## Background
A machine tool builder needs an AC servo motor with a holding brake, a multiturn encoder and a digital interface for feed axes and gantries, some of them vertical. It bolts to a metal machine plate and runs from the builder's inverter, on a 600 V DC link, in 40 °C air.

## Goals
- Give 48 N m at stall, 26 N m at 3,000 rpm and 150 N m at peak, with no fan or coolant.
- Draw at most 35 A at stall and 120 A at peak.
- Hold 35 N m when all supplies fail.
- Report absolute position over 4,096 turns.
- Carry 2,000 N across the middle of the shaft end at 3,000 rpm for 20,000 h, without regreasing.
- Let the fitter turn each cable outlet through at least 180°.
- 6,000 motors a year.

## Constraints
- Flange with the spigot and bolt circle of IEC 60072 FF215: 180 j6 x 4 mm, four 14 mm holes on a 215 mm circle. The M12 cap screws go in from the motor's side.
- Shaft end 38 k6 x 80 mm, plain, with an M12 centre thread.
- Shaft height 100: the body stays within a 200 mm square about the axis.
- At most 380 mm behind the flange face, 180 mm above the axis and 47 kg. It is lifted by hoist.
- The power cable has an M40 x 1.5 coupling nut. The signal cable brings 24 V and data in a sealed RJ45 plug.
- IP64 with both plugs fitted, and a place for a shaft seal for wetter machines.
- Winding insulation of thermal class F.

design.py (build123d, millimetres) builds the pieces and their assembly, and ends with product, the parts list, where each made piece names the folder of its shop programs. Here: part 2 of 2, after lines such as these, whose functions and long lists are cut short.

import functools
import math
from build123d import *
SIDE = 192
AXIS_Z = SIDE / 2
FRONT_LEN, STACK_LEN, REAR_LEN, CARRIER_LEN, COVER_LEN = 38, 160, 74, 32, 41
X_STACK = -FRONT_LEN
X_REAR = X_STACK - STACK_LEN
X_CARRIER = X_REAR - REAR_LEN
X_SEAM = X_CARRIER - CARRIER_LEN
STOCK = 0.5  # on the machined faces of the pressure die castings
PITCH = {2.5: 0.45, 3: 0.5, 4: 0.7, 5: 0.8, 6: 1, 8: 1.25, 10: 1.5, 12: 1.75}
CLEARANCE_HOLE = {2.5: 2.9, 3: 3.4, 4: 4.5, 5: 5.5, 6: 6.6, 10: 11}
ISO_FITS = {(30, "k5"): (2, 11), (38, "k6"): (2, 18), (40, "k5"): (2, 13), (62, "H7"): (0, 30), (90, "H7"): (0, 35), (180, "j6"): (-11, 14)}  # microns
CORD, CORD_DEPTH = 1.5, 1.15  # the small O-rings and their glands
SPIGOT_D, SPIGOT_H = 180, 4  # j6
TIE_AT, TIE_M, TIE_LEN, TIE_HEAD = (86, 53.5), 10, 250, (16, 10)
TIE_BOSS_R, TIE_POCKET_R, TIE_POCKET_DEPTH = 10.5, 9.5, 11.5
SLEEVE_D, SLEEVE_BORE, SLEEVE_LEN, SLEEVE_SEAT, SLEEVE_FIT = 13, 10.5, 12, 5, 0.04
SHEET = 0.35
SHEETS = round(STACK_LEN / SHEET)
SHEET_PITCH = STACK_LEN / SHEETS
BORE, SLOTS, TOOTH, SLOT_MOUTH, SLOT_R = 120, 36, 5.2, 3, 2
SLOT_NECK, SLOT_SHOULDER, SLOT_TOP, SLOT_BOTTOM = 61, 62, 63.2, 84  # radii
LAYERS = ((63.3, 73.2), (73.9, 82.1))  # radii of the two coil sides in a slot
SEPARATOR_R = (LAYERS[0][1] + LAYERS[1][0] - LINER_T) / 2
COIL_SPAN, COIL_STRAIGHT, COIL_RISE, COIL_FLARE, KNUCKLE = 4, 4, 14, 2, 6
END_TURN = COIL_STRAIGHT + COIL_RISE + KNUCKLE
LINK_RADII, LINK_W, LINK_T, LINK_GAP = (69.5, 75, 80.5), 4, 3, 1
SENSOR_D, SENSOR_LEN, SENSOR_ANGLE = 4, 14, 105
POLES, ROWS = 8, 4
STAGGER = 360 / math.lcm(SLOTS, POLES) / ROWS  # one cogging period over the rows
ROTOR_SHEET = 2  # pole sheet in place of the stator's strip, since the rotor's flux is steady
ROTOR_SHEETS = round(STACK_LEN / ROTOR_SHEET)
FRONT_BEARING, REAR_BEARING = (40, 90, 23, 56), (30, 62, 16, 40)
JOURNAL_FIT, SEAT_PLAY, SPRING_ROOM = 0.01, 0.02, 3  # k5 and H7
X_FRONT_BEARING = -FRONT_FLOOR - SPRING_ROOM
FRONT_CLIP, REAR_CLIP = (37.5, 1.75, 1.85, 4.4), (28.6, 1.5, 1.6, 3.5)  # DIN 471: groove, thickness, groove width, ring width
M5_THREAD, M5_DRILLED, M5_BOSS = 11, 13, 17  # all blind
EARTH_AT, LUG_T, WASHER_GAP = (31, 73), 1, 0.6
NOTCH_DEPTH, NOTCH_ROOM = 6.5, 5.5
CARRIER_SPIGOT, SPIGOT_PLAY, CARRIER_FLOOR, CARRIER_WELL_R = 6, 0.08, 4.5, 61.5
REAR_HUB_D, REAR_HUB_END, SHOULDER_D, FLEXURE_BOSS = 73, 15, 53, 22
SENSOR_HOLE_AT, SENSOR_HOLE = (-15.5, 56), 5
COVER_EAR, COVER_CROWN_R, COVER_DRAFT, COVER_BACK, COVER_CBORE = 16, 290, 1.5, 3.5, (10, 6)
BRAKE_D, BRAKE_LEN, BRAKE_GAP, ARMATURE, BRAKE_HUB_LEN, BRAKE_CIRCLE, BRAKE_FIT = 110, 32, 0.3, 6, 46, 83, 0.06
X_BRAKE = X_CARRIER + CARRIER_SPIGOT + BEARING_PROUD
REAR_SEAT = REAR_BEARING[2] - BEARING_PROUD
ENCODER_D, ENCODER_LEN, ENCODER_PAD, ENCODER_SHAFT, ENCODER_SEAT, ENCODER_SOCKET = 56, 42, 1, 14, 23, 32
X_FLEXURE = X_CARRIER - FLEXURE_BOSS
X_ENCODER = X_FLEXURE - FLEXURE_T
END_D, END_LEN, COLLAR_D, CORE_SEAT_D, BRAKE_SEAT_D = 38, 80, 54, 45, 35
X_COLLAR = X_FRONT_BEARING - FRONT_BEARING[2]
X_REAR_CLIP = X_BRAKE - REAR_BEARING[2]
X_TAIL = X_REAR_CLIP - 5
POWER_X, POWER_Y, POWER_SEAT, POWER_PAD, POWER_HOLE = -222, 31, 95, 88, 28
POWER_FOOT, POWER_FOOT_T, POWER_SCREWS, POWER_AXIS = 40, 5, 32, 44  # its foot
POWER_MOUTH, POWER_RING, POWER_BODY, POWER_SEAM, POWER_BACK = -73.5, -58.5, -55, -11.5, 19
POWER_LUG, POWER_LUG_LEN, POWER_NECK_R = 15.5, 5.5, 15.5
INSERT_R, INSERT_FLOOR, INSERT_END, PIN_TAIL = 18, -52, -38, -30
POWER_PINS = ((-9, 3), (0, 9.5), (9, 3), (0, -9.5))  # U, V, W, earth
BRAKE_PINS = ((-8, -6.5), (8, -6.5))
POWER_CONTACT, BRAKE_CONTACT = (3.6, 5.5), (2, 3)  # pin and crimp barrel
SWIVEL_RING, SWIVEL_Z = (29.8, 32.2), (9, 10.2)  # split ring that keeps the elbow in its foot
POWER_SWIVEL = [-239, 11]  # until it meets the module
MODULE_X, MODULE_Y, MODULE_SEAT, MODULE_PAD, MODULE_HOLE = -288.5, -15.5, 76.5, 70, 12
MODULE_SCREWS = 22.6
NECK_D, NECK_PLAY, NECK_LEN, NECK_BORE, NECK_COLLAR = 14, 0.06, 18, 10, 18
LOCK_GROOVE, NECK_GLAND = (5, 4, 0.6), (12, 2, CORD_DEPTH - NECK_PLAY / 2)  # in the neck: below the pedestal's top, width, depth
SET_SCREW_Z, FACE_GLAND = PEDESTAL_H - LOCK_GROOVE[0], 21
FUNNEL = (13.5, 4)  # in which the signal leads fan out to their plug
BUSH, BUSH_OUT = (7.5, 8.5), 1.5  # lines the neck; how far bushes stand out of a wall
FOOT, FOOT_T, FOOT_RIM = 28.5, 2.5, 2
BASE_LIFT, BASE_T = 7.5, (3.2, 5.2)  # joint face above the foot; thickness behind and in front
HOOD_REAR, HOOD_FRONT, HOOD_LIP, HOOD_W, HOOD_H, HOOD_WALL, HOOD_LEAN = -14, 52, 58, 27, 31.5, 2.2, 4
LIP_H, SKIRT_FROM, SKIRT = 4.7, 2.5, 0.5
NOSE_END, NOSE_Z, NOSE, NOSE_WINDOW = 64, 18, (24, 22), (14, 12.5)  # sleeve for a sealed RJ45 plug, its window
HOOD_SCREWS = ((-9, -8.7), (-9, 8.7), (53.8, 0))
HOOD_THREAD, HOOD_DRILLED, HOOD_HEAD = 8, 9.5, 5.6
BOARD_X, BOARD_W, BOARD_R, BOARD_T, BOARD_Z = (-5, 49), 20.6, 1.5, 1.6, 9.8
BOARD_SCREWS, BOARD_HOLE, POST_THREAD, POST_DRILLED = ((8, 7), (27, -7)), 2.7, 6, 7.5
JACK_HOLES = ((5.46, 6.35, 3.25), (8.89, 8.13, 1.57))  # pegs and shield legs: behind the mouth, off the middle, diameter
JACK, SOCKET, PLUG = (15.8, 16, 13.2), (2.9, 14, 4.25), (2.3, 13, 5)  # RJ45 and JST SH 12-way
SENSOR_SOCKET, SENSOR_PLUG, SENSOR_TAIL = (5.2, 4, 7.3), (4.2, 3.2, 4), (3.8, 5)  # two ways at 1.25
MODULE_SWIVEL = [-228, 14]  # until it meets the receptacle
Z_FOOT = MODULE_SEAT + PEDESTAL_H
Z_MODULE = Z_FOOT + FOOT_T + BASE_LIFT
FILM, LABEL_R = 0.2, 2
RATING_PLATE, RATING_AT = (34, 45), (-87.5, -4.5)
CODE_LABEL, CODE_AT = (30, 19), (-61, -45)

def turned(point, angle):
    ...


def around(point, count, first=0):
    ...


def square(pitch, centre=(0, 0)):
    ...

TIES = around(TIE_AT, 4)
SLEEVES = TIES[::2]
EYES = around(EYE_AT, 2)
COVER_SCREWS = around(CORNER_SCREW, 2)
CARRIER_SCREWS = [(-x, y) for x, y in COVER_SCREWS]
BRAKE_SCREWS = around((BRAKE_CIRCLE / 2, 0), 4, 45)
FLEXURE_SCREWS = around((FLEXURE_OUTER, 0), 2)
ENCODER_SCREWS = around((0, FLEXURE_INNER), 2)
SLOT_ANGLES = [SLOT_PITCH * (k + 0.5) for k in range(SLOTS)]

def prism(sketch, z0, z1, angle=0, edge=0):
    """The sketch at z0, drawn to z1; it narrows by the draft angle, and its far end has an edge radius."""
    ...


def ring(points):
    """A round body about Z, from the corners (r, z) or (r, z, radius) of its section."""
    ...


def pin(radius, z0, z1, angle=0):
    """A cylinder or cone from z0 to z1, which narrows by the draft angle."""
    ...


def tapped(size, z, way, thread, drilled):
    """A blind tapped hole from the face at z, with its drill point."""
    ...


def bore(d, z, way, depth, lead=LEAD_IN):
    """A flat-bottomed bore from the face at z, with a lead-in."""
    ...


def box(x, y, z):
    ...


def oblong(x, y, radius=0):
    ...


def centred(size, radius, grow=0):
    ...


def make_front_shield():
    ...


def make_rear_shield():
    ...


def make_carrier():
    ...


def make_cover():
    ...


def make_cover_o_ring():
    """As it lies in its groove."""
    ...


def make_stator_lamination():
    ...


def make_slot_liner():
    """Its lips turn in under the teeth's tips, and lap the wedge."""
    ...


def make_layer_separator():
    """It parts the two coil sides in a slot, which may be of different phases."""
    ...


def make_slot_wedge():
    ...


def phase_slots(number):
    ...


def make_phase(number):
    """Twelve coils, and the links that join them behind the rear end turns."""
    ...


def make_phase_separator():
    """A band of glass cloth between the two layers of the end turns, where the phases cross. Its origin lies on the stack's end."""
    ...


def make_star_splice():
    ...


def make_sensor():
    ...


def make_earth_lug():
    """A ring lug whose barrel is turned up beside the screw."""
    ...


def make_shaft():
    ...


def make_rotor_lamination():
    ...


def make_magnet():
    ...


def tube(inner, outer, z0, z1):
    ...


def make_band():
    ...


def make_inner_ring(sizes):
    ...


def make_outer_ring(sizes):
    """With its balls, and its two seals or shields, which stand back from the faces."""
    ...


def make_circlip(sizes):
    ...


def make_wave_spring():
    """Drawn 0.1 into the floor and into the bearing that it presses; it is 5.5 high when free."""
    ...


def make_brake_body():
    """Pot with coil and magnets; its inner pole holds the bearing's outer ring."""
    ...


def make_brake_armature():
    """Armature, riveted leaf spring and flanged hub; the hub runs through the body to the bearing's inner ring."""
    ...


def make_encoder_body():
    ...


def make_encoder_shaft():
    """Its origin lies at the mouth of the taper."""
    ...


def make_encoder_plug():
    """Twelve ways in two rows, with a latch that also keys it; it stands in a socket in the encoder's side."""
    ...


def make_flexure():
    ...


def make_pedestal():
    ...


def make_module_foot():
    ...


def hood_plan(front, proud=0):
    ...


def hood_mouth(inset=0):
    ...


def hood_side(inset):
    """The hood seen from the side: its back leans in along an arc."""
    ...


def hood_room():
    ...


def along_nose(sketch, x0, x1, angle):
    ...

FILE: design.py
@functools.cache
def hood_casting():
    wall = HOOD_FRONT - 1
    with BuildPart() as part:
        add(prism(hood_plan(HOOD_FRONT), 0, HOOD_H + 1, 1))
        add(hood_side(0), mode=Mode.INTERSECT)
        fillet(part.faces().sort_by(Axis.Z)[-1].edges(), 0.6)
        # Arched step in each rear corner
        with BuildSketch(Plane.XZ.offset(-HOOD_W), mode=Mode.PRIVATE) as arch:
            with BuildLine():
                ThreePointArc((HOOD_REAR + 0.5, 6), (-5.5, 24.5), (12, HOOD_H))
                Polyline((12, HOOD_H), (12, HOOD_H + 2), (HOOD_REAR - 2, HOOD_H + 2), (HOOD_REAR - 2, 6), (HOOD_REAR + 0.5, 6))
            make_face()
        step = extrude(arch.sketch, 2 * HOOD_W, mode=Mode.PRIVATE)
        add(step - prism(oblong((-SIDE, SIDE), (-HOOD_W / 2 + 0.5, HOOD_W / 2 - 0.5)), 0, HOOD_H + 3, 1), mode=Mode.SUBTRACT)
        # Lip, skirt and the ribs above the neck
        lip = prism(oblong((wall - 4, HOOD_LIP), (-HOOD_W / 2, HOOD_W / 2), 1.5), 0, LIP_H + 1, 1)
        add(split(lip, Plane((wall, 0, LIP_H)).rotated((0, 3, 0)), Keep.BOTTOM, mode=Mode.PRIVATE))
        add(prism(hood_plan(HOOD_LIP, SKIRT) & oblong((SKIRT_FROM, HOOD_LIP - 1.5), (-SIDE, SIDE)), 0, 3.5, 10))
        with Locations(*around((0, HOOD_W / 2 - 1.7), 2)):
            add(ring([(0, 0), (2.7, 0), (1.7, HOOD_H - 4, 1), (0, HOOD_H - 4)]))
        # Sleeve with its key and two latch lugs
        add(along_nose(centred(NOSE, 9), wall, NOSE_END, 1.5))
        add(along_nose(oblong((-8, 8), (7, NOSE[1] / 2 + 1), 1), wall, NOSE_END, 1.5))
        add(prism(oblong((NOSE_END - 5, NOSE_END - 2), (-NOSE[0] / 2 - 0.8, NOSE[0] / 2 + 0.8), 0.5), NOSE_Z, NOSE_Z + 3.5, 5))
        add(hood_room(), mode=Mode.SUBTRACT)
        add(along_nose(centred(NOSE, 9, -2.1), NOSE_END, HOOD_FRONT, 3), mode=Mode.SUBTRACT)
        add(along_nose(centred(NOSE_WINDOW, 1.5), HOOD_FRONT, wall - 3, 6), mode=Mode.SUBTRACT)
        # Shallow panel on top
        add(prism(oblong((-3, 43), (-6.5, 6.5), 1), HOOD_H + 1, HOOD_H - 0.4, 10), mode=Mode.SUBTRACT)
    return part.part


def make_module_hood():
    with BuildPart() as part:
        add(hood_casting())
        with Locations(*HOOD_SCREWS[:2]):
            add(tapped(2.5, 0, 1, HOOD_THREAD, HOOD_DRILLED), mode=Mode.SUBTRACT)
        with Locations(HOOD_SCREWS[2]):
            add(pin(1.25, 0, LIP_H), mode=Mode.SUBTRACT)
    return part.part


def base_underside(x):
    return -BASE_T[0] - (BASE_T[1] - BASE_T[0]) * (x - HOOD_REAR) / (HOOD_LIP - HOOD_REAR)


def base_head(at):
    """The height of a countersunk head's face in the module's base."""
    return round(base_underside(at[0]) + 0.2, 1)


@functools.cache
def base_casting():
    end = -BASE_LIFT - NECK_LEN
    slope = Plane((HOOD_REAR, 0, -BASE_T[0]), z_dir=(BASE_T[1] - BASE_T[0], 0, HOOD_LIP - HOOD_REAR))
    with BuildPart() as part:
        add(prism(hood_plan(HOOD_LIP), 0, -BASE_LIFT, 3))
        add(prism(hood_plan(HOOD_LIP, SKIRT) & oblong((SKIRT_FROM, HOOD_LIP - 1.5), (-SIDE, SIDE)), 0, -BASE_LIFT, 3))
        with Locations(*around((0, HOOD_W / 2 - 1.7), 2)):
            add(pin(2.7, 0, -BASE_LIFT, 3))
        split(bisect_by=slope, keep=Keep.TOP)
        # Collar and neck
        add(pin(NECK_COLLAR / 2 + 0.3, -2, -BASE_LIFT - STOCK, 3))
        add(pin(NECK_D / 2 + 0.7, -BASE_LIFT, end, 1.4))
        # Rim that enters the hood, pocket and posts for the board
        add(prism(hood_mouth(0.2), 0, 1.2, 8))
        add(prism(oblong((13, HOOD_FRONT - 4.5), (-9, 9), 2), 1.2, -1.5, 6, 0.8), mode=Mode.SUBTRACT)
        with Locations(*BOARD_SCREWS):
            add(pin(3.2, -2, BOARD_Z, 2.5))
        add(pin(NECK_BORE / 2, 1.2, end, 1.7), mode=Mode.SUBTRACT)
        add(ring([(0, 1.2), (FUNNEL[0] / 2, 1.2), (NECK_BORE / 2 - 0.5, -FUNNEL[1]), (0, -FUNNEL[1])]), mode=Mode.SUBTRACT)
    return part.part


def neck_grooves():
    """Diameter, upper and lower edge of the set screw's groove, and of the O-ring's, which lies inside it."""
    return [(NECK_D - NECK_PLAY - 2 * depth, *[Z_FOOT - Z_MODULE - below + a * width / 2 for a in (1, -1)]) for below, width, depth in (LOCK_GROOVE, NECK_GLAND)]


def make_module_base():
    end, neck = -BASE_LIFT - NECK_LEN, (NECK_D - NECK_PLAY) / 2
    with BuildPart() as part:
        add(base_casting())
        add(ring([(neck, -BASE_LIFT), (neck, end + 0.5), (neck - 0.5, end), (neck - 0.5, end - 1), (NECK_COLLAR, end - 1), (NECK_COLLAR, -BASE_LIFT)]), mode=Mode.SUBTRACT)
        for d, upper, lower in neck_grooves():
            add(tube(d, NECK_COLLAR, upper, lower), mode=Mode.SUBTRACT)
        with Locations(*BOARD_SCREWS):
            add(tapped(2.5, BOARD_Z, -1, POST_THREAD, POST_DRILLED), mode=Mode.SUBTRACT)
        for at in HOOD_SCREWS:
            head, r = base_head(at), CLEARANCE_HOLE[2.5] / 2
            with Locations(at):
                add(ring([(0, 0), (r, 0), (r, head + HOOD_HEAD / 2 - r), (HOOD_HEAD / 2 + 0.5, head - 0.5), (0, head - 0.5)]), mode=Mode.SUBTRACT)
    return part.part


def make_cable_bush():
    with BuildPart() as part:
        add(tube(BUSH[0], BUSH[1], MODULE_PAD - BUSH_OUT - Z_MODULE, -FUNNEL[1]))
    return part.part


def make_sensor_bush():
    with BuildPart() as part:
        add(tube(SENSOR_HOLE - 1.5, SENSOR_HOLE + 0.1, -BUSH_OUT, CARRIER_SPIGOT + BUSH_OUT))
    return part.part


def make_power_bush():
    with BuildPart() as part:
        add(tube(POWER_HOLE - 2, POWER_HOLE + 0.1, POWER_PAD - POWER_SEAT, 0))
    return part.part


def make_sensor_socket():
    """Its tail, a shrunk sleeve, sticks in the bush."""
    with BuildPart() as part:
        add(pin(SENSOR_TAIL[0] / 2, 0, SENSOR_TAIL[1]))
        add(prism(centred(SENSOR_SOCKET, 0), 0, -SENSOR_SOCKET[2]))
        add(make_sensor_plug(), mode=Mode.SUBTRACT)
    return part.part


def make_sensor_plug():
    with BuildPart() as part:
        add(prism(centred(SENSOR_PLUG, 0), -SENSOR_SOCKET[2] - 1, SENSOR_PLUG[2] - SENSOR_SOCKET[2] - 1))
    return part.part


def make_board():
    with BuildPart() as part:
        with BuildSketch():
            add(oblong(BOARD_X, (-BOARD_W / 2, BOARD_W / 2), BOARD_R))
            with Locations(*BOARD_SCREWS):
                Circle(BOARD_HOLE / 2, mode=Mode.SUBTRACT)
            for behind, aside, d in JACK_HOLES:
                with Locations(*[(BOARD_X[1] - behind, a * aside) for a in (-1, 1)]):
                    Circle(d / 2, mode=Mode.SUBTRACT)
        extrude(amount=BOARD_T)
    return part.part


def make_jack():
    """Its mouth lies at x = 0, and takes an 8P8C plug (IEC 60603-7)."""
    with BuildPart() as part:
        add(box((-JACK[0], 0), (-JACK[1] / 2, JACK[1] / 2), (0, JACK[2])))
        add(box((-12.5, 0), (-5.95, 5.95), (1.8, 8.7)), mode=Mode.SUBTRACT)
        add(box((-12.5, 0), (-3.05, 3.05), (8.7, 10.3)), mode=Mode.SUBTRACT)
        add(box((-12.5, 0), (-2, 2), (10.3, 12)), mode=Mode.SUBTRACT)
    return part.part


def make_board_socket():
    with BuildPart() as part:
        add(prism(centred(SOCKET, 0), 0, -SOCKET[2]))
        add(prism(centred(PLUG, 0), -1.3, -SOCKET[2]), mode=Mode.SUBTRACT)
    return part.part


def make_signal_plug():
    with BuildPart() as part:
        add(prism(centred(PLUG, 0), -1.3, -1.3 - PLUG[2]))
        add(prism(centred((PLUG[0], SOCKET[1]), 0), -SOCKET[2] - 0.3, -1.3 - PLUG[2]))
    return part.part


# ---------------------------------------------------------------- bought fittings

BARREL_AXIS = Plane((0, 0, POWER_AXIS), x_dir=(0, 1, 0), z_dir=(1, 0, 0))


def barrel_section(lugs):
    with BuildSketch() as sketch:
        Circle(20.3)
        RectangleRounded(18, 43, 1)
        RectangleRounded(42, 12, 1)
        if lugs:
            with Locations(*square(2 * POWER_LUG)):
                RectangleRounded(8, 8, 3.2)
    return sketch.sketch


def make_power_foot():
    with BuildPart() as part:
        add(prism(centred((POWER_FOOT, POWER_FOOT), 4), 0, POWER_FOOT_T, 0, 0.6))
        add(ring([(0, 1), (19.8, 1), (19.8, POWER_FOOT_T), (18.5, 9), (18.5, 14, 0.8), (17.3, 14), (17.3, 17), (0, 17)]))
        with PolarLocations(17.3, 8, 22.5):
            add(box((-3, 3), (-2, 2), (14.5, 17)), mode=Mode.SUBTRACT)
        with Locations(*square(POWER_SCREWS)):
            add(pin(4.4, POWER_FOOT_T, 17), mode=Mode.SUBTRACT)
            add(pin(CLEARANCE_HOLE[4] / 2, 0, POWER_FOOT_T), mode=Mode.SUBTRACT)
        add(pin(POWER_HOLE / 2, 0, 17), mode=Mode.SUBTRACT)
        add(bore(2 * POWER_NECK_R + 0.05, 17, -1, 11, 0.5), mode=Mode.SUBTRACT)
        add(tube(POWER_HOLE, SWIVEL_RING[1], *SWIVEL_Z), mode=Mode.SUBTRACT)
        add(tube(30.6, 34.6, 0, CORD_DEPTH), mode=Mode.SUBTRACT)
    return part.part


def make_swivel_ring():
    with BuildPart() as part:
        add(tube(*SWIVEL_RING, *SWIVEL_Z))
        add(box((0, SIDE), (-2.5, 2.5), (0, SIDE)), mode=Mode.SUBTRACT)
    return part.part


def make_power_elbow():
    with BuildPart() as spine:
        add(box((0, POWER_BACK + 1), (-11, 11), (POWER_AXIS - 21, POWER_AXIS + 19)))
        add(box((0, POWER_BACK + 1), (-9, 9), (POWER_AXIS, POWER_AXIS + 21.5)))
        add(pin(POWER_BACK + 0.5, 0, SIDE), mode=Mode.INTERSECT)
    with BuildPart() as part:
        add(BARREL_AXIS * prism(barrel_section(True), POWER_SEAM, POWER_BACK - 5))
        add(spine.part)
        add(ring([(0, 6), (POWER_NECK_R - 0.5, 6), (POWER_NECK_R, 6.5), (POWER_NECK_R, POWER_AXIS - 21.6), (0, POWER_AXIS - 21.6)]))
        add(pin(POWER_NECK_R, POWER_AXIS - 22, POWER_AXIS - 8) & box((POWER_SEAM, SIDE), (-SIDE, SIDE), (0, SIDE)))
        add(tube(2 * POWER_NECK_R - 2.5, SIDE, *SWIVEL_Z), mode=Mode.SUBTRACT)
        add(BARREL_AXIS * pin(17, POWER_SEAM, 11), mode=Mode.SUBTRACT)
        add(pin(13, 0, POWER_AXIS) & box((POWER_SEAM + 1, SIDE), (-SIDE, SIDE), (0, SIDE)), mode=Mode.SUBTRACT)
        for at in square(2 * POWER_LUG):
            add(BARREL_AXIS * (Pos(at) * pin(1.5, POWER_SEAM, POWER_SEAM + 9)), mode=Mode.SUBTRACT)
    return part.part


def insert_barb():
    return ring([(0, INSERT_END), (16.5, INSERT_END), (17.2, INSERT_END - 3), (0, INSERT_END - 3)])


def make_power_barrel():
    thread = [p for k in range(8) for p in ((20, POWER_MOUTH + 2.2 + 1.5 * k), (19.75, POWER_MOUTH + 2.85 + 1.5 * k), (20, POWER_MOUTH + 3.5 + 1.5 * k))]
    nose = [(0, POWER_MOUTH), (19.3, POWER_MOUTH), *thread, (18, POWER_RING - 1.2), (18, POWER_RING + 1.5), (20.6, POWER_RING + 1.5), (20.6, POWER_BODY), (0, POWER_BODY)]
    with BuildPart() as barrel:
        add(ring(nose))
        add(prism(barrel_section(False), POWER_BODY, POWER_SEAM))
        add(prism(barrel_section(True), POWER_SEAM - POWER_LUG_LEN, POWER_SEAM))
        with Locations(*square(2 * POWER_LUG)):
            add(pin(3.6, POWER_SEAM - POWER_LUG_LEN, POWER_SEAM - 20), mode=Mode.SUBTRACT)
            add(pin(CLEARANCE_HOLE[3] / 2, POWER_SEAM - POWER_LUG_LEN, POWER_SEAM), mode=Mode.SUBTRACT)
        add(ring([(0, POWER_MOUTH), (18.6, POWER_MOUTH), (INSERT_R, POWER_MOUTH + 3), (INSERT_R, POWER_RING - 3), (16.5, POWER_RING - 3), (16.5, POWER_SEAM), (0, POWER_SEAM)]), mode=Mode.SUBTRACT)
        add(insert_barb(), mode=Mode.SUBTRACT)
    with BuildPart() as part:
        add(BARREL_AXIS * barrel.part)
    return part.part


def make_power_insert():
    mouth = POWER_MOUTH + 3.5
    with BuildPart() as part:
        add(ring([(0, INSERT_END), (16.5, INSERT_END), (16.5, POWER_RING - 3), (INSERT_R, POWER_RING - 3), (INSERT_R, mouth),
                  (16.3, mouth), (15.2, mouth + 3), (15.2, INSERT_FLOOR), (0, INSERT_FLOOR)]))
        add(box((-1.5, 1.5), (13.5, 16), (mouth + 3, INSERT_FLOOR)))
        add(insert_barb())
        for places, sizes in ((POWER_PINS, POWER_CONTACT), (BRAKE_PINS, BRAKE_CONTACT)):
            with Locations(*places):
                add(make_contact(*sizes), mode=Mode.SUBTRACT)
    return part.part


def make_contact(d, shank):
    with BuildPart() as part:
        add(ring([(0, POWER_MOUTH + 7), (d / 2, POWER_MOUTH + 7, d * 0.4), (d / 2, INSERT_FLOOR), (shank / 2, INSERT_FLOOR), (shank / 2, PIN_TAIL), (0, PIN_TAIL)]))
        add(tube(shank - 1, SIDE, INSERT_FLOOR + 5, INSERT_FLOOR + 8), mode=Mode.SUBTRACT)  # the insert's clip sits here
    return part.part


def make_eye():
    """DIN 580 M8: ring 36 and 20, collar 20, 36 high."""
    with BuildPart() as part:
        add(ring([(0, -13), (3.4, -13), (4, -12.4), (4, 0), (10, 0), (10, 6, 1.5), (4, 10), (0, 10)]))
        with Locations(Location((0, 0, 18), (90, 0, 0))):
            Torus(14, 4)
    return part.part


def head_screw(size, length, head, key):
    """A cap screw with a hexalobular socket."""
    with BuildSketch() as socket:
        Circle(key / 2)
        with PolarLocations(key * 0.55, 6):
            Circle(key * 0.19, mode=Mode.SUBTRACT)
    with BuildPart() as part:
        add(ring([(0, -length), (size / 2 - 0.7, -length), (size / 2, 0.7 - length), (size / 2, 0), (head[0] / 2, 0), (head[0] / 2, head[1], 1), (0, head[1])]))
        add(prism(socket.sketch, head[1], head[1] / 2), mode=Mode.SUBTRACT)
    return part.part


def make_cap_screw(size, length):
    """ISO 4762."""
    head, key = {3: (5.5, 2.5), 4: (7, 3), 5: (8.5, 4), 6: (10, 5)}[size]
    with BuildPart() as part:
        add(ring([(0, -length), (size / 2 - 0.4, -length), (size / 2, 0.4 - length), (size / 2, 0), (head / 2, 0), (head / 2, size, size / 10), (0, size)]))
        with BuildSketch(Plane.XY.offset(size)):
            RegularPolygon(key / 2, 6, major_radius=False)
        extrude(amount=-0.55 * size, mode=Mode.SUBTRACT)
    return part.part


def make_pan_screw(size, length):
    """ISO 7045."""
    head, high = {2.5: (5, 2.1), 3: (5.6, 2.4)}[size]
    with BuildPart() as part:
        add(ring([(0, -length), (size / 2, -length), (size / 2, 0), (head / 2, 0), (head / 2, high, high / 2), (0, high)]))
        with PolarLocations(0, 2, 0, 180):
            add(box((-size / 2, size / 2), (-0.3, 0.3), (high / 2, high)), mode=Mode.SUBTRACT)
    return part.part


def make_hood_screw():
    """ISO 10642 M2.5 x 8."""
    with BuildPart() as part:
        add(ring([(0, -8), (1.25, -8), (1.25, 1.25 - HOOD_HEAD / 2), (HOOD_HEAD / 2, 0), (0, 0)]))
        with BuildSketch():
            RegularPolygon(0.75, 6, major_radius=False)
        extrude(amount=-1.1, mode=Mode.SUBTRACT)
    return part.part


def make_set_screw():
    """ISO 4026 M4 x 8."""
    with BuildPart() as part:
        add(ring([(0, -8), (1.5, -8), (2, -7.5), (2, 0), (0, 0)]))
        with BuildSketch():
            RegularPolygon(1, 6, major_radius=False)
        extrude(amount=-2.3, mode=Mode.SUBTRACT)
    return part.part


def make_lock_washer():
    """DIN 137 M5, drawn flat."""
    with BuildPart() as part:
        add(tube(5.3, 10, 0, 0.5))
    return part.part


def make_sleeve():
    r = (SLEEVE_D + SLEEVE_FIT) / 2
    with BuildPart() as part:
        add(ring([(SLEEVE_BORE / 2, 0), (r - 0.4, 0), (r, 0.7), (r, SLEEVE_LEN - 0.7), (r - 0.4, SLEEVE_LEN), (SLEEVE_BORE / 2, SLEEVE_LEN)]))
    return part.part


def make_o_ring(inner, cord=CORD):
    with BuildPart() as part:
        Torus((inner + cord) / 2, cord / 2)
    return part.part


def make_label(size):
    with BuildPart() as part:
        extrude(centred(size, LABEL_R), FILM, dir=(0, 0, 1))
    return part.part


def make_rating_plate():
    return make_label(RATING_PLATE)


def make_code_label():
    return make_label(CODE_LABEL)


# ---------------------------------------------------------------- places


def spot(x, y=0, z=0):
    """A point of the product, with z measured from the axis."""
    return [x, y, z + AXIS_Z]


def forward(x, at=(0, 0), turn=0):
    """Z toward the shaft end."""
    return Location(Plane(spot(x, *at), x_dir=(0, 1, 0), z_dir=(1, 0, 0))) * Rot(Z=turn)


def backward(x, at=(0, 0), turn=0):
    """Z toward the cover: a screw that goes in from behind."""
    return forward(x, at) * Rot(Y=180) * Rot(Z=turn)


def on_power(x=0, y=0, z=0):
    return Pos(*spot(POWER_X + x, POWER_Y + y, POWER_SEAT + z))


def on_module(z, x=0, y=0):
    return Pos(*spot(MODULE_X + x, MODULE_Y + y, z))


def in_barrel(at=(0, 0)):
    return (POWER_Y + at[0], POWER_SEAT + POWER_AXIS + at[1])


if __name__ == "__main__":
    X_MIDDLE = X_STACK - STACK_LEN / 2
    X_LINKS = X_REAR - END_TURN - LINK_GAP - LINK_T
    X_EARTH = X_CARRIER + M5_BOSS
    X_ENCODER_PLUG = X_ENCODER - ENCODER_SOCKET
    X_SENSOR_SOCKET = X_CARRIER - BUSH_OUT
    Z_BOARD = Z_MODULE + BOARD_Z
    KNUCKLE_R = LAYERS[1][1] + COIL_FLARE
    ROW_LEN = STACK_LEN / ROWS
    EYE_TURN = 95

    stator_sheet, rotor_sheet, liner, wedge, magnet = make_stator_lamination(), make_rotor_lamination(), make_slot_liner(), make_slot_wedge(), make_magnet()
    separator, sleeve, tie, eye = make_layer_separator(), make_sleeve(), head_screw(TIE_M, TIE_LEN, TIE_HEAD, 9), make_eye()
    cloth, power_pin, brake_pin = make_phase_separator(), make_contact(*POWER_CONTACT), make_contact(*BRAKE_CONTACT)
    carrier_screw, cover_screw, brake_screw = make_cap_screw(5, 35), make_cap_screw(5, 50), make_cap_screw(6, 30)
    flexure_screw, barrel_screw, power_screw = make_cap_screw(3, 6), head_screw(3, 10, (5.5, 3), 2.8), make_cap_screw(4, 10)
    foot_screw, board_screw, hood_screw = make_pan_screw(3, 30), make_pan_screw(2.5, 6), make_hood_screw()

    assembly = Compound(children=[
        forward(0) * make_front_shield(),  # Front shield-1
        *[forward(X_STACK - SHEET_PITCH * (k + 1)) * stator_sheet for k in range(SHEETS)],  # Stator lamination
        *[forward(X_MIDDLE, turn=a) * liner for a in SLOT_ANGLES],  # Slot liner
        *[forward(X_MIDDLE, turned((SEPARATOR_R, 0), a), a) * Rot(Y=90) * separator for a in SLOT_ANGLES],  # Layer separator
        *[forward(X_MIDDLE, turned((SLOT_SHOULDER, 0), a), a) * wedge for a in SLOT_ANGLES],  # Slot wedge
        forward(X_MIDDLE) * make_phase(0),  # Phase U winding-1
        forward(X_MIDDLE) * make_phase(1),  # Phase V winding-1
        forward(X_MIDDLE) * make_phase(2),  # Phase W winding-1
        *[place * cloth for place in (forward(X_STACK), backward(X_REAR))],  # Phase separator
        forward(X_LINKS, turn=270) * make_star_splice(),  # Star splice-1
        forward(X_REAR - END_TURN + KNUCKLE, turned((KNUCKLE_R, 0), SENSOR_ANGLE), SENSOR_ANGLE) * make_sensor(),  # Temperature sensor-1
        *[forward(x, at) * sleeve for x in (X_STACK + SLEEVE_SEAT - SLEEVE_LEN, X_REAR - SLEEVE_SEAT) for at in SLEEVES],  # Dowel sleeve
        forward(X_REAR) * make_rear_shield(),  # Rear shield-1
        *[backward(X_CARRIER + TIE_POCKET_DEPTH, at) * tie for at in TIES],  # Tie screw
        forward(X_EARTH, EARTH_AT) * make_earth_lug(),  # Earth lug-1
        forward(X_EARTH + LUG_T, EARTH_AT) * make_lock_washer(),  # Earth washer-1
        forward(X_EARTH + LUG_T + WASHER_GAP, EARTH_AT) * make_cap_screw(5, 10),  # Earth screw-1
        forward(X_FRONT_BEARING) * make_wave_spring(),  # Wave spring-1
        forward(0) * make_shaft(),  # Shaft-1
        *[forward(X_STACK - ROTOR_SHEET * (k + 1), turn=STAGGER * (k * ROWS // ROTOR_SHEETS)) * rotor_sheet for k in range(ROTOR_SHEETS)],  # Rotor lamination
        *[forward(X_STACK - ROW_LEN * (row + 0.5), turn=STAGGER * row + 360 * k / POLES) * magnet for row in range(ROWS) for k in range(POLES)],  # Magnet
        forward(X_STACK) * make_band(),  # Rotor band-1
        forward(X_FRONT_BEARING) * make_inner_ring(FRONT_BEARING),  # Front bearing inner ring-1
        forward(X_FRONT_BEARING) * make_outer_ring(FRONT_BEARING),  # Front bearing outer ring-1
        forward(X_FRONT_BEARING) * make_circlip(FRONT_CLIP),  # Front circlip-1
        forward(X_BRAKE) * make_brake_armature(),  # Brake armature-1
        forward(X_BRAKE) * make_brake_body(),  # Brake body-1
        forward(X_BRAKE) * make_inner_ring(REAR_BEARING),  # Rear bearing inner ring-1
        forward(X_BRAKE) * make_outer_ring(REAR_BEARING),  # Rear bearing outer ring-1
        backward(X_REAR_CLIP) * make_circlip(REAR_CLIP),  # Rear circlip-1
        forward(X_CARRIER) * make_carrier(),  # Bearing carrier-1
        forward(X_CARRIER, SENSOR_HOLE_AT) * make_sensor_bush(),  # Sensor bush-1
        forward(X_SENSOR_SOCKET, SENSOR_HOLE_AT) * make_sensor_socket(),  # Sensor socket-1
        forward(X_SENSOR_SOCKET, SENSOR_HOLE_AT) * make_sensor_plug(),  # Sensor plug-1
        forward(X_CARRIER + CARRIER_SPIGOT / 2) * make_o_ring(130, 2),  # Carrier O-ring-1
        *[backward(X_CARRIER - REAR_HUB_END, at) * brake_screw for at in BRAKE_SCREWS],  # Brake screw
        *[backward(X_SEAM + NOTCH_DEPTH, at) * carrier_screw for at in CARRIER_SCREWS],  # Carrier screw
        forward(X_ENCODER) * make_encoder_body(),  # Encoder body-1
        forward(X_TAIL) * make_encoder_shaft(),  # Encoder shaft-1
        forward(X_ENCODER_PLUG) * make_encoder_plug(),  # Encoder plug-1
        backward(X_TAIL - ENCODER_SEAT) * make_cap_screw(5, 50),  # Encoder screw-1
        forward(X_ENCODER) * make_flexure(),  # Encoder flexure-1

        *[place * flexure_screw for place in [forward(X_FLEXURE, at) for at in ENCODER_SCREWS] + [backward(X_ENCODER, at) for at in FLEXURE_SCREWS]],  # Flexure screw
        forward(X_SEAM - CORD_DEPTH / 2) * make_cover_o_ring(),  # Cover O-ring-1
        forward(X_SEAM) * make_cover(),  # Rear cover-1
        *[backward(X_SEAM - COVER_EAR + COVER_CBORE[1], at) * cover_screw for at in COVER_SCREWS],  # Cover screw
        on_module(MODULE_SEAT + CORD_DEPTH / 2) * make_o_ring(18),  # Pedestal O-ring-1
        on_module(MODULE_SEAT) * make_pedestal(),  # Pedestal-1
        on_module(Z_FOOT - NECK_GLAND[0]) * make_o_ring(11.5),  # Neck O-ring-1
        on_module(Z_FOOT) * make_module_foot(),  # Module foot-1
        *[on_module(Z_FOOT + FOOT_T, *at) * foot_screw for at in square(MODULE_SCREWS)],  # Foot screw
        on_module(Z_MODULE) * make_module_base(),  # Module base-1
        on_module(Z_MODULE) * make_cable_bush(),  # Cable bush-1
        on_module(MODULE_SEAT + SET_SCREW_Z, 0, neck_grooves()[0][0] / 2 + 8) * Rot(X=-90) * make_set_screw(),  # Set screw-1
        on_module(Z_BOARD) * make_board(),  # Interface board-1
        on_module(Z_BOARD + BOARD_T, BOARD_X[1]) * make_jack(),  # RJ45 socket-1
        on_module(Z_BOARD) * make_board_socket(),  # Board socket-1
        on_module(Z_BOARD) * make_signal_plug(),  # Signal plug-1
        *[on_module(Z_BOARD + BOARD_T, *at) * board_screw for at in BOARD_SCREWS],  # Board screw
        on_module(Z_MODULE) * make_module_hood(),  # Module hood-1
        *[on_module(Z_MODULE + base_head(at), *at) * Rot(X=180) * hood_screw for at in HOOD_SCREWS],  # Hood screw
        on_power() * make_power_bush(),  # Power bush-1
        on_power(z=CORD_DEPTH / 2) * make_o_ring(31),  # Receptacle O-ring-1
        on_power() * make_power_foot(),  # Receptacle foot-1
        *[on_power(*at, POWER_FOOT_T) * power_screw for at in square(POWER_SCREWS)],  # Receptacle screw
        on_power() * make_power_elbow(),  # Receptacle elbow-1
        on_power() * make_swivel_ring(),  # Swivel ring-1
        on_power() * make_power_barrel(),  # Receptacle barrel-1
        *[backward(POWER_X + POWER_SEAM - POWER_LUG_LEN, in_barrel(at)) * barrel_screw for at in square(2 * POWER_LUG)],  # Barrel screw
        forward(POWER_X + POWER_RING + 0.15, in_barrel()) * make_o_ring(36, 2.5),  # Barrel O-ring-1
        forward(POWER_X, in_barrel()) * make_power_insert(),  # Receptacle insert-1
        *[forward(POWER_X, in_barrel(at)) * power_pin for at in POWER_PINS],  # Power pin
        *[forward(POWER_X, in_barrel(at)) * brake_pin for at in BRAKE_PINS],  # Brake pin
        *[backward(X_CARRIER, at, EYE_TURN) * eye for at in EYES],  # Lifting eye
        Pos(*spot(*RATING_AT, SIDE / 2)) * make_rating_plate(),  # Rating plate-1
        Pos(*spot(CODE_AT[0], -SIDE / 2, CODE_AT[1])) * Rot(X=90) * make_code_label(),  # Code label-1
    ])

    def copies(name, count):
        return [f"{name}-{k + 1}" for k in range(count)]

    def put(names, way, travel):
        return {"put": names if isinstance(names, list) else [names], "from": way, "travel": travel}

    def made(material, finish, name):
        return {name: {"folder": name.lower().replace(" ", "_"), "material": material, "finish": finish}}

    def bought(what, finish, material, grams=None, **more):
        return {"bought": what, "finish": finish, "material": material, **({"grams": grams} if grams else {}), **more}

    def thread(male, d, start, end, pitch=None):
        return {"male": male, "d": d, "pitch": pitch or PITCH[d], "from": list(start), "to": list(end)}

    def fit(nominal, grade, drawn, z):
        """An ISO 286 fit on a round face that is drawn that much over its nominal size."""
        return {"at": [(nominal + drawn) / 2, 0, z], "size": [round(limit / 1000 - drawn, 3) for limit in ISO_FITS[nominal, grade]]}

    def lead(d, colour, *points):
        return {"d": d, "finish": f"{colour} rubber", "through": [[body, spot(*at), list(way)] for body, at, way in points]}

    def fixed(at, way):
        return ("frame", at, way)

    def to_pin(x, y, at, radius):
        """Up through the receptacle's neck, and round its elbow into a contact."""
        pin_y, pin_z = in_barrel(at)
        bend = [((x, y, pin_z - radius), UP), ((x - radius, pin_y, pin_z), REAR), ((POWER_X + PIN_TAIL, pin_y, pin_z), REAR)]
        return [fixed((x, y, POWER_SEAT), UP), *[("receptacle", *point) for point in bend]]

    def to_board(aside):
        """Up through the module's neck into the plug under its board."""
        return [fixed((MODULE_X, MODULE_Y + aside, MODULE_PAD - 2), UP), ("module", (MODULE_X, MODULE_Y + aside, Z_BOARD - 1.3 - PLUG[2]), UP)]

    def on_knuckle(angle):
        return (X_REAR - END_TURN + KNUCKLE - 2, *turned((KNUCKLE_R, 0), angle))

    FRONT, REAR, UP, DOWN = [1, 0, 0], [-1, 0, 0], [0, 0, 1], [0, 0, -1]
    CAST, BRIGHT = "cast aluminium", "nickel"
    stator_sheets, rotor_sheets = copies("Stator lamination", SHEETS), copies("Rotor lamination", ROTOR_SHEETS)
    liners, separators, wedges = [copies(name, SLOTS) for name in ("Slot liner", "Layer separator", "Slot wedge")]
    magnets = copies("Magnet", POLES * ROWS)
    phases = [f"Phase {letter} winding-1" for letter in "UVW"]
    contacts = copies("Power pin", 4) + copies("Brake pin", 2)
    barrel, barrel_screws = ["Receptacle barrel-1", "Receptacle insert-1", *contacts], copies("Barrel screw", 4)
    WIRE = "enamelled copper wire 1.25, grade 2, class 200, wound in: one motor phase of 12 coils, 90 W copper loss at 31 A, insulated for 600 V"
    SEALED_BEARING = "deep-groove ball bearing 6308-2RS C3, 40 x 90 x 23, FKM seals, polyurea grease for 160 C"
    SHIELDED_BEARING = "deep-groove ball bearing 6206-2Z C3, 30 x 62 x 16, polyurea grease for 160 C"  # no rubbing seal heats brake and encoder
    BRAKE = "permanent-magnet holding brake 41 Nm, 24 V 24 W, 110 across"
    ENCODER = "multiturn absolute encoder 5 V 0.7 W, EnDat with 2048 sine periods, 4096 turns, taper shaft 1:10"
    RECEPTACLE = "angled swivel power receptacle M40, size 1.5, 6 pins, 630 V 75 A"
    INLINE = "keyed wire-to-wire connector, 2-way, 1.25 pitch, 1 A, 125 C"
    BOARD_PLUG = "keyed wire-to-board connector of the JST SH pattern, 12-way, 1 A, 105 C"

    product = {
        "name": "AC servo motor 48 Nm with holding brake and multiturn encoder",
        "yearly": 6000,
        "part_of": "machine tool",
        "pieces": {
            **made("aluminium A356", CAST, "Front shield"),
            **made("aluminium A380", CAST, "Rear shield"),
            **made("aluminium A380", CAST, "Bearing carrier"),
            **made("aluminium A380", CAST, "Rear cover"),
            **made("electrical steel M270-35A", "steel", "Stator lamination"),  # the strip comes coated with backlack, which insulates and bonds the sheets
            **made("steel DC01", "steel", "Rotor lamination"),
            **made("PPSU", "white plastic", "Slot liner"),
            **made("PPSU", "white plastic", "Layer separator"),
            **made("epoxy-glass laminate G11", "#b9b56a plastic", "Slot wedge"),  # rated for 155 C
            **made("steel C45", "steel", "Shaft"),
            **made("stainless spring steel 301", "stainless steel", "Encoder flexure"),
            **made("aluminium 6061-T6", "aluminium", "Pedestal"),
            **made("aluminium A380", CAST, "Module foot"),
            **made("aluminium A380", CAST, "Module base"),
            **made("aluminium A380", CAST, "Module hood"),
            **made("FR4", "green plastic", "Interface board"),
            **made("PET", "#c9c91e plastic", "Rating plate"),
            **made("PET", "#f0ecd2 plastic", "Code label"),
            # Only the wire is bought: the maker winds it in, and each phase is drawn as solid bundles
            **{name[:-2]: bought(WIRE + f", phase {name[6]}", "copper", "copper", 1300) for name in phases},
            "Phase separator": bought("varnished glass cloth tape 15 x 0.3, class H, wound in with the coils", "#f0ecd2 plastic", "fabric"),
            "Star splice": bought("copper splice 16 mm2 in glass sleeving, star point", "white plastic", "copper"),
            "Temperature sensor": bought("silicon temperature sensor KTY84-130 in a sleeve, 2 mA", "black plastic", "glass fibre"),
            "Earth lug": bought("angled ring terminal M5 for 6 mm2", "tin", "copper"),
            "Magnet": bought("sintered NdFeB magnet segment N38UH 38 x 5 x 39.5, coated", BRIGHT, "NdFeB", 44.5),
            "Rotor band": bought("glass banding tape with epoxy, wound under tension and cured", "#c8b060 plastic", "fabric", 56),
            "Front bearing inner ring": bought(SEALED_BEARING, "steel", "bearing steel 100Cr6", 230),
            "Front bearing outer ring": bought(SEALED_BEARING, "steel", "bearing steel 100Cr6", 400),
            "Rear bearing inner ring": bought(SHIELDED_BEARING, "steel", "bearing steel 100Cr6", 70),
            "Rear bearing outer ring": bought(SHIELDED_BEARING, "steel", "bearing steel 100Cr6", 130),
            "Front circlip": bought("circlip DIN 471 40 x 1.75", "blackened steel", "spring steel", flexible=True),
            "Rear circlip": bought("circlip DIN 471 30 x 1.5", "blackened steel", "spring steel", flexible=True),
            "Wave spring": bought("wave spring washer for a 90 mm bearing, 89 x 78 x 0.8, four waves, 300 N at 3 mm", "blackened steel", "spring steel", flexible=True),
            "Brake body": bought(BRAKE, "blackened steel", "steel", 1300, threads=[thread(False, 6, (*at, 0), (*at, 12)) for at in BRAKE_SCREWS]),
            "Brake armature": bought(BRAKE, "steel", "steel", 600),
            "Encoder body": bought(ENCODER, "aluminium", "aluminium", 210, threads=[thread(False, 3, (*at, 0), (*at, -7)) for at in ENCODER_SCREWS]),
            "Encoder shaft": bought(ENCODER, "steel", "steel", 40),
            "Encoder plug": bought("keyed cable plug with latch, 12-way, 1.27 pitch, 1 A, 125 C", "black plastic", "PA46", 1),
            "Cable bush": bought("silicone cable sleeve 7.5 x 0.5", "black rubber", "silicone"),
            "Sensor bush": bought("silicone cable sleeve 3.5 x 0.8", "black rubber", "silicone"),
            "Power bush": bought("silicone cable sleeve 26 x 1", "black rubber", "silicone"),
            "Sensor socket": bought(INLINE, "white plastic", "PA46", 0.2),
            "Sensor plug": bought(INLINE, "white plastic", "PA46", 0.1),
            "RJ45 socket": bought("shielded RJ45 jack 8P8C for a board, 1.5 A, 105 C", BRIGHT, "brass", 4),
            "Board socket": bought(BOARD_PLUG, "white plastic", "PA46", 0.3),
            "Signal plug": bought(BOARD_PLUG, "white plastic", "PA46", 0.2),
            "Receptacle foot": bought(RECEPTACLE, BRIGHT, "zinc"),
            "Receptacle elbow": bought(RECEPTACLE, BRIGHT, "zinc", threads=[thread(False, 3, (POWER_SEAM, *at), (POWER_SEAM + 9, *at)) for at in square(2 * POWER_LUG, (0, POWER_AXIS))]),
            "Swivel ring": bought(RECEPTACLE, "stainless steel", "spring steel", flexible=True),
            "Receptacle barrel": bought(RECEPTACLE, BRIGHT, "zinc", threads=[thread(True, 40, (POWER_MOUTH + 2, 0, POWER_AXIS), (POWER_RING - 1.5, 0, POWER_AXIS), 1.5)],
                                        hosted=True),  # it goes into no machine: the coupling nut of the machine's power cable screws onto it
            "Receptacle insert": bought(RECEPTACLE, "#a8321e plastic", "PBT-GF30 V0"),
            "Power pin": bought(RECEPTACLE, "gold", "brass"),
            "Brake pin": bought(RECEPTACLE, "gold", "brass"),
            "Barrel screw": bought(RECEPTACLE, "zinc steel", "steel", threads=[thread(True, 3, (0, 0, 0), (0, 0, -10))]),
            **{f"{name} O-ring": {"bought": f"ORING {size}", "material": "rubber FKM"} for name, size in (
                ("Barrel", "36x2.5"), ("Carrier", "130x2"), ("Receptacle", "31x1.5"), ("Pedestal", "18x1.5"), ("Neck", "11.5x1.5"))},
            "Cover O-ring": bought("O-ring 160 x 1.5, FKM, laid in its groove", "black rubber", "rubber FKM"),
            "Lifting eye": bought("eye bolt DIN 580 M8, 140 kg", "zinc steel", "steel", threads=[thread(True, 8, (0, 0, 0), (0, 0, -13))]),
            "Tie screw": bought("hexalobular socket cap screw M10x250, 8.8", "zinc steel", "steel", threads=[thread(True, TIE_M, (0, 0, 40 - TIE_LEN), (0, 0, -TIE_LEN))]),
            "Dowel sleeve": bought("hollow dowel 13 x 10.5 x 12", "steel", "steel"),
            **{name: {"bought": size, "finish": "zinc steel"} for name, size in (
                ("Carrier screw", "ISO4762 M5x35"), ("Cover screw", "ISO4762 M5x50"), ("Brake screw", "ISO4762 M6x30"), ("Earth screw", "ISO4762 M5x10"),
                ("Encoder screw", "ISO4762 M5x50"), ("Flexure screw", "ISO4762 M3x6"), ("Receptacle screw", "ISO4762 M4x10"), ("Foot screw", "ISO7045 M3x30"),
                ("Board screw", "ISO7045 M2.5x6"), ("Hood screw", "ISO10642 M2.5x8"), ("Set screw", "ISO4026 M4x8"), ("Earth washer", "DIN137 M5"))},
        },
        "bodies": {
            "frame": ["Front shield-1"],
            "rotor": ["Shaft-1", *rotor_sheets, *magnets, "Rotor band-1", "Front bearing inner ring-1", "Rear bearing inner ring-1", "Front circlip-1", "Rear circlip-1",
                      "Brake armature-1", "Encoder shaft-1", "Encoder screw-1"],
            "receptacle": ["Receptacle elbow-1", *barrel, *barrel_screws, "Barrel O-ring-1"],
            "module": ["Module base-1", "Module hood-1", *copies("Hood screw", 3), "Neck O-ring-1", "Cable bush-1",
                       "Interface board-1", "RJ45 socket-1", "Board socket-1", "Signal plug-1", *copies("Board screw", 2)],
        },
        "joins": [
            # The sheets are bonded; the dimples that also interlock and earth them are left out
            *[[a, b, "glue"] for a, b in zip(stator_sheets, stator_sheets[1:])],
            ["Front shield-1", stator_sheets[0], "glue"], ["Rear shield-1", stator_sheets[-1], "glue"],
            *[[name, stator_sheets[SHEETS // 2], "glue"] for name in liners],
            *[[phase, names[k], "glue"] for number, phase in enumerate(phases) for k in phase_slots(number) for names in (liners, separators, wedges)],
            *[[name, phase, "glue"] for name in copies("Phase separator", 2) for phase in phases],
            *[["Star splice-1", phase, "solder"] for phase in phases],  # hard-soldered with a torch
            ["Temperature sensor-1", phases[1], "glue"],
            *[[name, shield, "press"] for name, shield in zip(copies("Dowel sleeve", 4), ["Front shield-1"] * 2 + ["Rear shield-1"] * 2)],
            *[[name, "Shaft-1", "press"] for name in rotor_sheets + ["Front bearing inner ring-1", "Rear bearing inner ring-1", "Brake armature-1"]],
            # Each magnet is bonded to all the sheets under it
            *[[name, rotor_sheets[(2 * (k // POLES) + 1) * ROTOR_SHEETS // (2 * ROWS)], "glue"] for k, name in enumerate(magnets)],
            *[["Rotor band-1", name, "glue"] for name in magnets],
            ["Front circlip-1", "Shaft-1", "snap"], ["Rear circlip-1", "Shaft-1", "snap"], ["Encoder plug-1", "Encoder body-1", "snap"],
            ["Cable bush-1", "Module base-1", "press"], ["Sensor bush-1", "Bearing carrier-1", "press"], ["Power bush-1", "Rear shield-1", "press"],
            ["Sensor socket-1", "Sensor bush-1", "press"],
            # Anaerobic compound seals the threads that pass through a wall, and locks those of brake and encoder
            *[[name, part, "glue"] for part, names in (("Rear shield-1", copies("Receptacle screw", 4)), ("Bearing carrier-1", copies("Foot screw", 4)),
                                                       ("Brake body-1", copies("Brake screw", 4)), ("Shaft-1", ["Encoder screw-1"])) for name in names],
            ["Module hood-1", "Module base-1", "glue"],  # a bead of sealant
            ["RJ45 socket-1", "Interface board-1", "solder"], ["Board socket-1", "Interface board-1", "solder"],
            ["Rating plate-1", stator_sheets[int((X_STACK - RATING_AT[0]) / SHEET)], "glue"],
            ["Code label-1", stator_sheets[int((X_STACK - CODE_AT[0]) / SHEET)], "glue"],
        ],
        "joints": [
            {"name": "shaft", "type": "hinge", "on": "frame", "moves": "rotor", "at": spot(0), "axis": FRONT},
            # The fitter turns both outlets toward the machine's cables
            {"name": "receptacle swivel", "type": "hinge", "on": "frame", "moves": "receptacle", "at": spot(POWER_X, POWER_Y, POWER_SEAT + POWER_FOOT_T), "axis": UP,
             "range": POWER_SWIVEL, "holds_by": ["Receptacle foot-1", "Receptacle elbow-1"]},
            {"name": "module swivel", "type": "hinge", "on": "frame", "moves": "module", "at": spot(MODULE_X, MODULE_Y, Z_FOOT), "axis": UP,
             "range": MODULE_SWIVEL, "holds_by": ["Set screw-1", "Module base-1"]},
        ],
        "stops": [
            *[{"joint": "receptacle swivel", "at": end, "between": ["Receptacle barrel-1", "Module hood-1"]} for end in POWER_SWIVEL],
            *[{"joint": "module swivel", "at": end, "between": ["Module hood-1", met]} for end, met in zip(MODULE_SWIVEL, ("Receptacle barrel-1", "Receptacle elbow-1"))],
        ],
        # Direct drive, 1.57 N m/A, 150 N m for moments; the rated 48 N m hold at stall and fall to 26 at 3000 rpm
        "drives": [{"joint": "shaft", "by": [phases[0], magnets[0]], "rated": 48, "peak": 150, "speed": 18000, "brake": True}],
        # Supply rails; inverter, brake output and stop circuit are in the drive's cabinet:
        #   U, V, W   inverter on a 600 V link, 31 A at stall and 109 A peak: three power pins, leads of 6 mm2, the three phases, star splice
        #   earth     fourth power pin, lead of 6 mm2, ring lug on a screw of its own in the rear shield
        #   24 V 1 A  the drive's brake output: two small pins, two leads of 0.75 mm2, brake coil; without it the brake holds
        #   24 V 0.1 A and data  RJ45 socket, interface board, which makes 5 V 0.2 A for the encoder and 3.3 V for itself
        #   encoder   ten cores (5 V, ground, clock, data, sine and cosine pairs) to the board socket
        #   KTY84     two cores, by a plug behind the carrier, to the same socket, fed with 1 mA by the board
        # Each lead is drawn without the slack that lets it twist with its swivel, and pairs and bundles as one cable
        "cables": [
            lead(4.2, "black", fixed(on_knuckle(75), UP), *to_pin(POWER_X + 5, POWER_Y - 7.5, POWER_PINS[0], 16)),
            lead(4.2, "brown", fixed(on_knuckle(65), UP), *to_pin(POWER_X + 6, POWER_Y, POWER_PINS[1], 18)),
            lead(4.2, "grey", fixed(on_knuckle(55), (0, -0.5, 1)), *to_pin(POWER_X + 4, POWER_Y + 7.5, POWER_PINS[2], 16)),
            lead(4.2, "#8fbf1f", fixed((X_EARTH + 9, EARTH_AT[0], EARTH_AT[1] - 12), FRONT), fixed((POWER_X - 7, POWER_Y, EARTH_AT[1] + 5), UP),
                 *to_pin(POWER_X - 5.5, POWER_Y, POWER_PINS[3], 13)),
            lead(1.8, "red", fixed((X_BRAKE + BRAKE_LEN / 2, *turned((BRAKE_D / 2, 0), 72)), UP), *to_pin(POWER_X - 5, POWER_Y - 7, BRAKE_PINS[0], 14)),
            lead(1.8, "blue", fixed((X_BRAKE + BRAKE_LEN / 2, *turned((BRAKE_D / 2, 0), 44)), UP), *to_pin(POWER_X - 5, POWER_Y + 7, BRAKE_PINS[1], 14)),
            lead(4.5, "grey", fixed((X_ENCODER_PLUG, 0, ENCODER_D / 2 + 5), UP), fixed((MODULE_X - 18, MODULE_Y / 2, 50), (1, -0.45, 0.15)), *to_board(1.3)),
            lead(2, "white", fixed((X_REAR - END_TURN + KNUCKLE - SENSOR_LEN, *turned((KNUCKLE_R + SENSOR_D / 2, 0), SENSOR_ANGLE)), REAR),
                 fixed((X_BRAKE + 2, *SENSOR_HOLE_AT), REAR), fixed((X_SENSOR_SOCKET + SENSOR_TAIL[1], *SENSOR_HOLE_AT), REAR)),
            lead(2, "white", fixed((X_SENSOR_SOCKET - SENSOR_SOCKET[2] - 1, *SENSOR_HOLE_AT), REAR), *to_board(-2.3)),
        ],
        "order": [
            {"group": "stator", "steps": [
                {"put": stator_sheets[:1]}, *[put(name, REAR, 5) for name in stator_sheets[1:]],
                put(liners, REAR, 180),
                put(separators, REAR, 180),  # each is laid in between its slot's two coil sides during winding
                *[{"put": [name], "in_place": "wound"} for name in phases + copies("Phase separator", 2)],
                put(wedges, FRONT, 200),
                put("Star splice-1", REAR, 20), put("Temperature sensor-1", REAR, 30)]},
            {"group": "rear shield", "steps": [
                {"put": ["Rear shield-1"]}, put(copies("Dowel sleeve", 4)[2:], FRONT, 20), put("Power bush-1", UP, 20),
                put("Earth lug-1", FRONT, 80), put("Earth washer-1", FRONT, 80), put("Earth screw-1", FRONT, 80)]},
            {"group": "rotor", "steps": [
                {"group": "core", "steps": [{"put": rotor_sheets[:1]}, *[put(name, REAR, 5) for name in rotor_sheets[1:]]]},
                {"put": ["Shaft-1"]}, put("@core", REAR, 255),
                *[put(name, [0, *turned((1, 0), STAGGER * (k // POLES) + 360 * k / POLES)], 20) for k, name in enumerate(magnets)],
                {"put": ["Rotor band-1"], "in_place": "wound"},
                put(["Front bearing inner ring-1", "Front bearing outer ring-1"], FRONT, 130), put("Front circlip-1", FRONT, 110),
                put(["Brake armature-1", "Brake body-1"], REAR, 80),
                put(["Rear bearing inner ring-1", "Rear bearing outer ring-1"], REAR, 40), put("Rear circlip-1", REAR, 20),
                {"group": "carrier", "steps": [{"put": ["Bearing carrier-1"]}, put(["Carrier O-ring-1", "Sensor bush-1"], FRONT, 20)]},
                put("@carrier", REAR, 50), put(copies("Brake screw", 4), REAR, 60)]},  # with the brake released, so that the lugs can centre it
            {"group": "encoder", "steps": [
                {"put": ["Encoder body-1", "Encoder shaft-1"]}, put("Encoder flexure-1", FRONT, 30), put(copies("Flexure screw", 4)[:2], FRONT, 30)]},
            {"group": "board", "steps": [
                {"put": ["Interface board-1"]}, put("RJ45 socket-1", UP, 20), put(["Board socket-1", "Signal plug-1"], DOWN, 20)]},  # the plug follows the soldering
            {"group": "module", "steps": [
                {"put": ["Module base-1"]}, put("Neck O-ring-1", DOWN, 15), put("Cable bush-1", UP, 50), put("@board", UP, 30), put(copies("Board screw", 2), UP, 30),
                put("Module hood-1", UP, 40), put(copies("Hood screw", 3), DOWN, 40)]},
            {"group": "cover", "steps": [{"put": ["Rear cover-1"]}, put("Cover O-ring-1", FRONT, 10)]},
            {"put": ["Front shield-1"]},
            put(copies("Dowel sleeve", 2), REAR, 20),
            put("@stator", REAR, 60),
            put("@rear shield", REAR, 60),
            # Tightened to 40 N m while a mandrel that stands square to the flange holds the bearing seat and the rear shield's opening in line
            put(copies("Tie screw", 4), REAR, 260),
            put("Wave spring-1", REAR, 280),
            put("@rotor", REAR, 370),
            put(copies("Carrier screw", 2), REAR, 50),
            put(["Sensor socket-1", "Sensor plug-1"], REAR, 40),  # the plug comes later, on the module's lead
            put("@encoder", REAR, 50), put("Encoder screw-1", REAR, 90), put(copies("Flexure screw", 4)[2:], REAR, 60), put("Encoder plug-1", UP, 15),
            put("Pedestal O-ring-1", UP, 30), put("Pedestal-1", UP, 30), put("Module foot-1", UP, 20), put(copies("Foot screw", 4), UP, 40),
            put("@module", UP, 45), put("Set screw-1", [0, 1, 0], 30),
            put("@cover", REAR, 50), put(copies("Cover screw", 2), REAR, 80),
            put("Receptacle O-ring-1", UP, 20), put(["Receptacle foot-1", "Swivel ring-1", "Receptacle elbow-1"], UP, 40),
            # The two front screws go in sideways under the elbow; the barrel follows once its contacts are crimped on the leads
            {"put": copies("Receptacle screw", 4)[::3], "path": [[0, 0, 11], [15, 0, 0]]}, put(copies("Receptacle screw", 4)[1:3], UP, 70),
            put(barrel, REAR, 40), *[{"put": [name], "path": [[-11, 0, 0], [0, *aside]]} for name, aside in zip(barrel_screws, square(12))],
            put("Barrel O-ring-1", REAR, 30),
            put(copies("Lifting eye", 2), REAR, 80),
            put("Rating plate-1", UP, 10), put("Code label-1", [0, -1, 0], 10),
        ],
        "tolerances": {
            "Shaft": {"features": [fit(END_D, "k6", JOURNAL_FIT, END_LEN / 2), fit(FRONT_BEARING[0], "k5", JOURNAL_FIT, X_COLLAR + FRONT_BEARING[2] / 2),
                                   fit(REAR_BEARING[0], "k5", JOURNAL_FIT, X_BRAKE - REAR_BEARING[2] / 2)]},
            "Front shield": {"features": [fit(SPIGOT_D, "j6", 0, SPIGOT_H / 2),
                                          fit(FRONT_BEARING[1], "H7", SEAT_PLAY, X_COLLAR + FRONT_BEARING[2] / 2)]},
            "Bearing carrier": {"features": [fit(REAR_BEARING[1], "H7", SEAT_PLAY, CARRIER_SPIGOT - REAR_SEAT / 2)]},
        },
        "show": [{"move": {"shaft": 1080}, "seconds": 2.5}, {"move": {"shaft": 1170}, "seconds": 1}, {"move": {"shaft": 0}, "seconds": 2.5}],
        "spec": {
            "grams": 42100, "volts": 400, "watts": 8170, "ip": 64,  # only with the machine's two sealed plugs in place
            "size": [END_LEN - X_SEAM + COVER_LEN, SIDE, None],
            "mates": [["Front shield-1", "PCD 215"], ["Shaft-1", "M12"], ["Receptacle barrel-1", "M40x1.5"]],
            "loads": [{"joint": "shaft", "newton_metres": 150}, {"on": "Shaft-1", "newtons": 2000, "way": DOWN, "at": spot(END_LEN / 2)}],
        },
    }
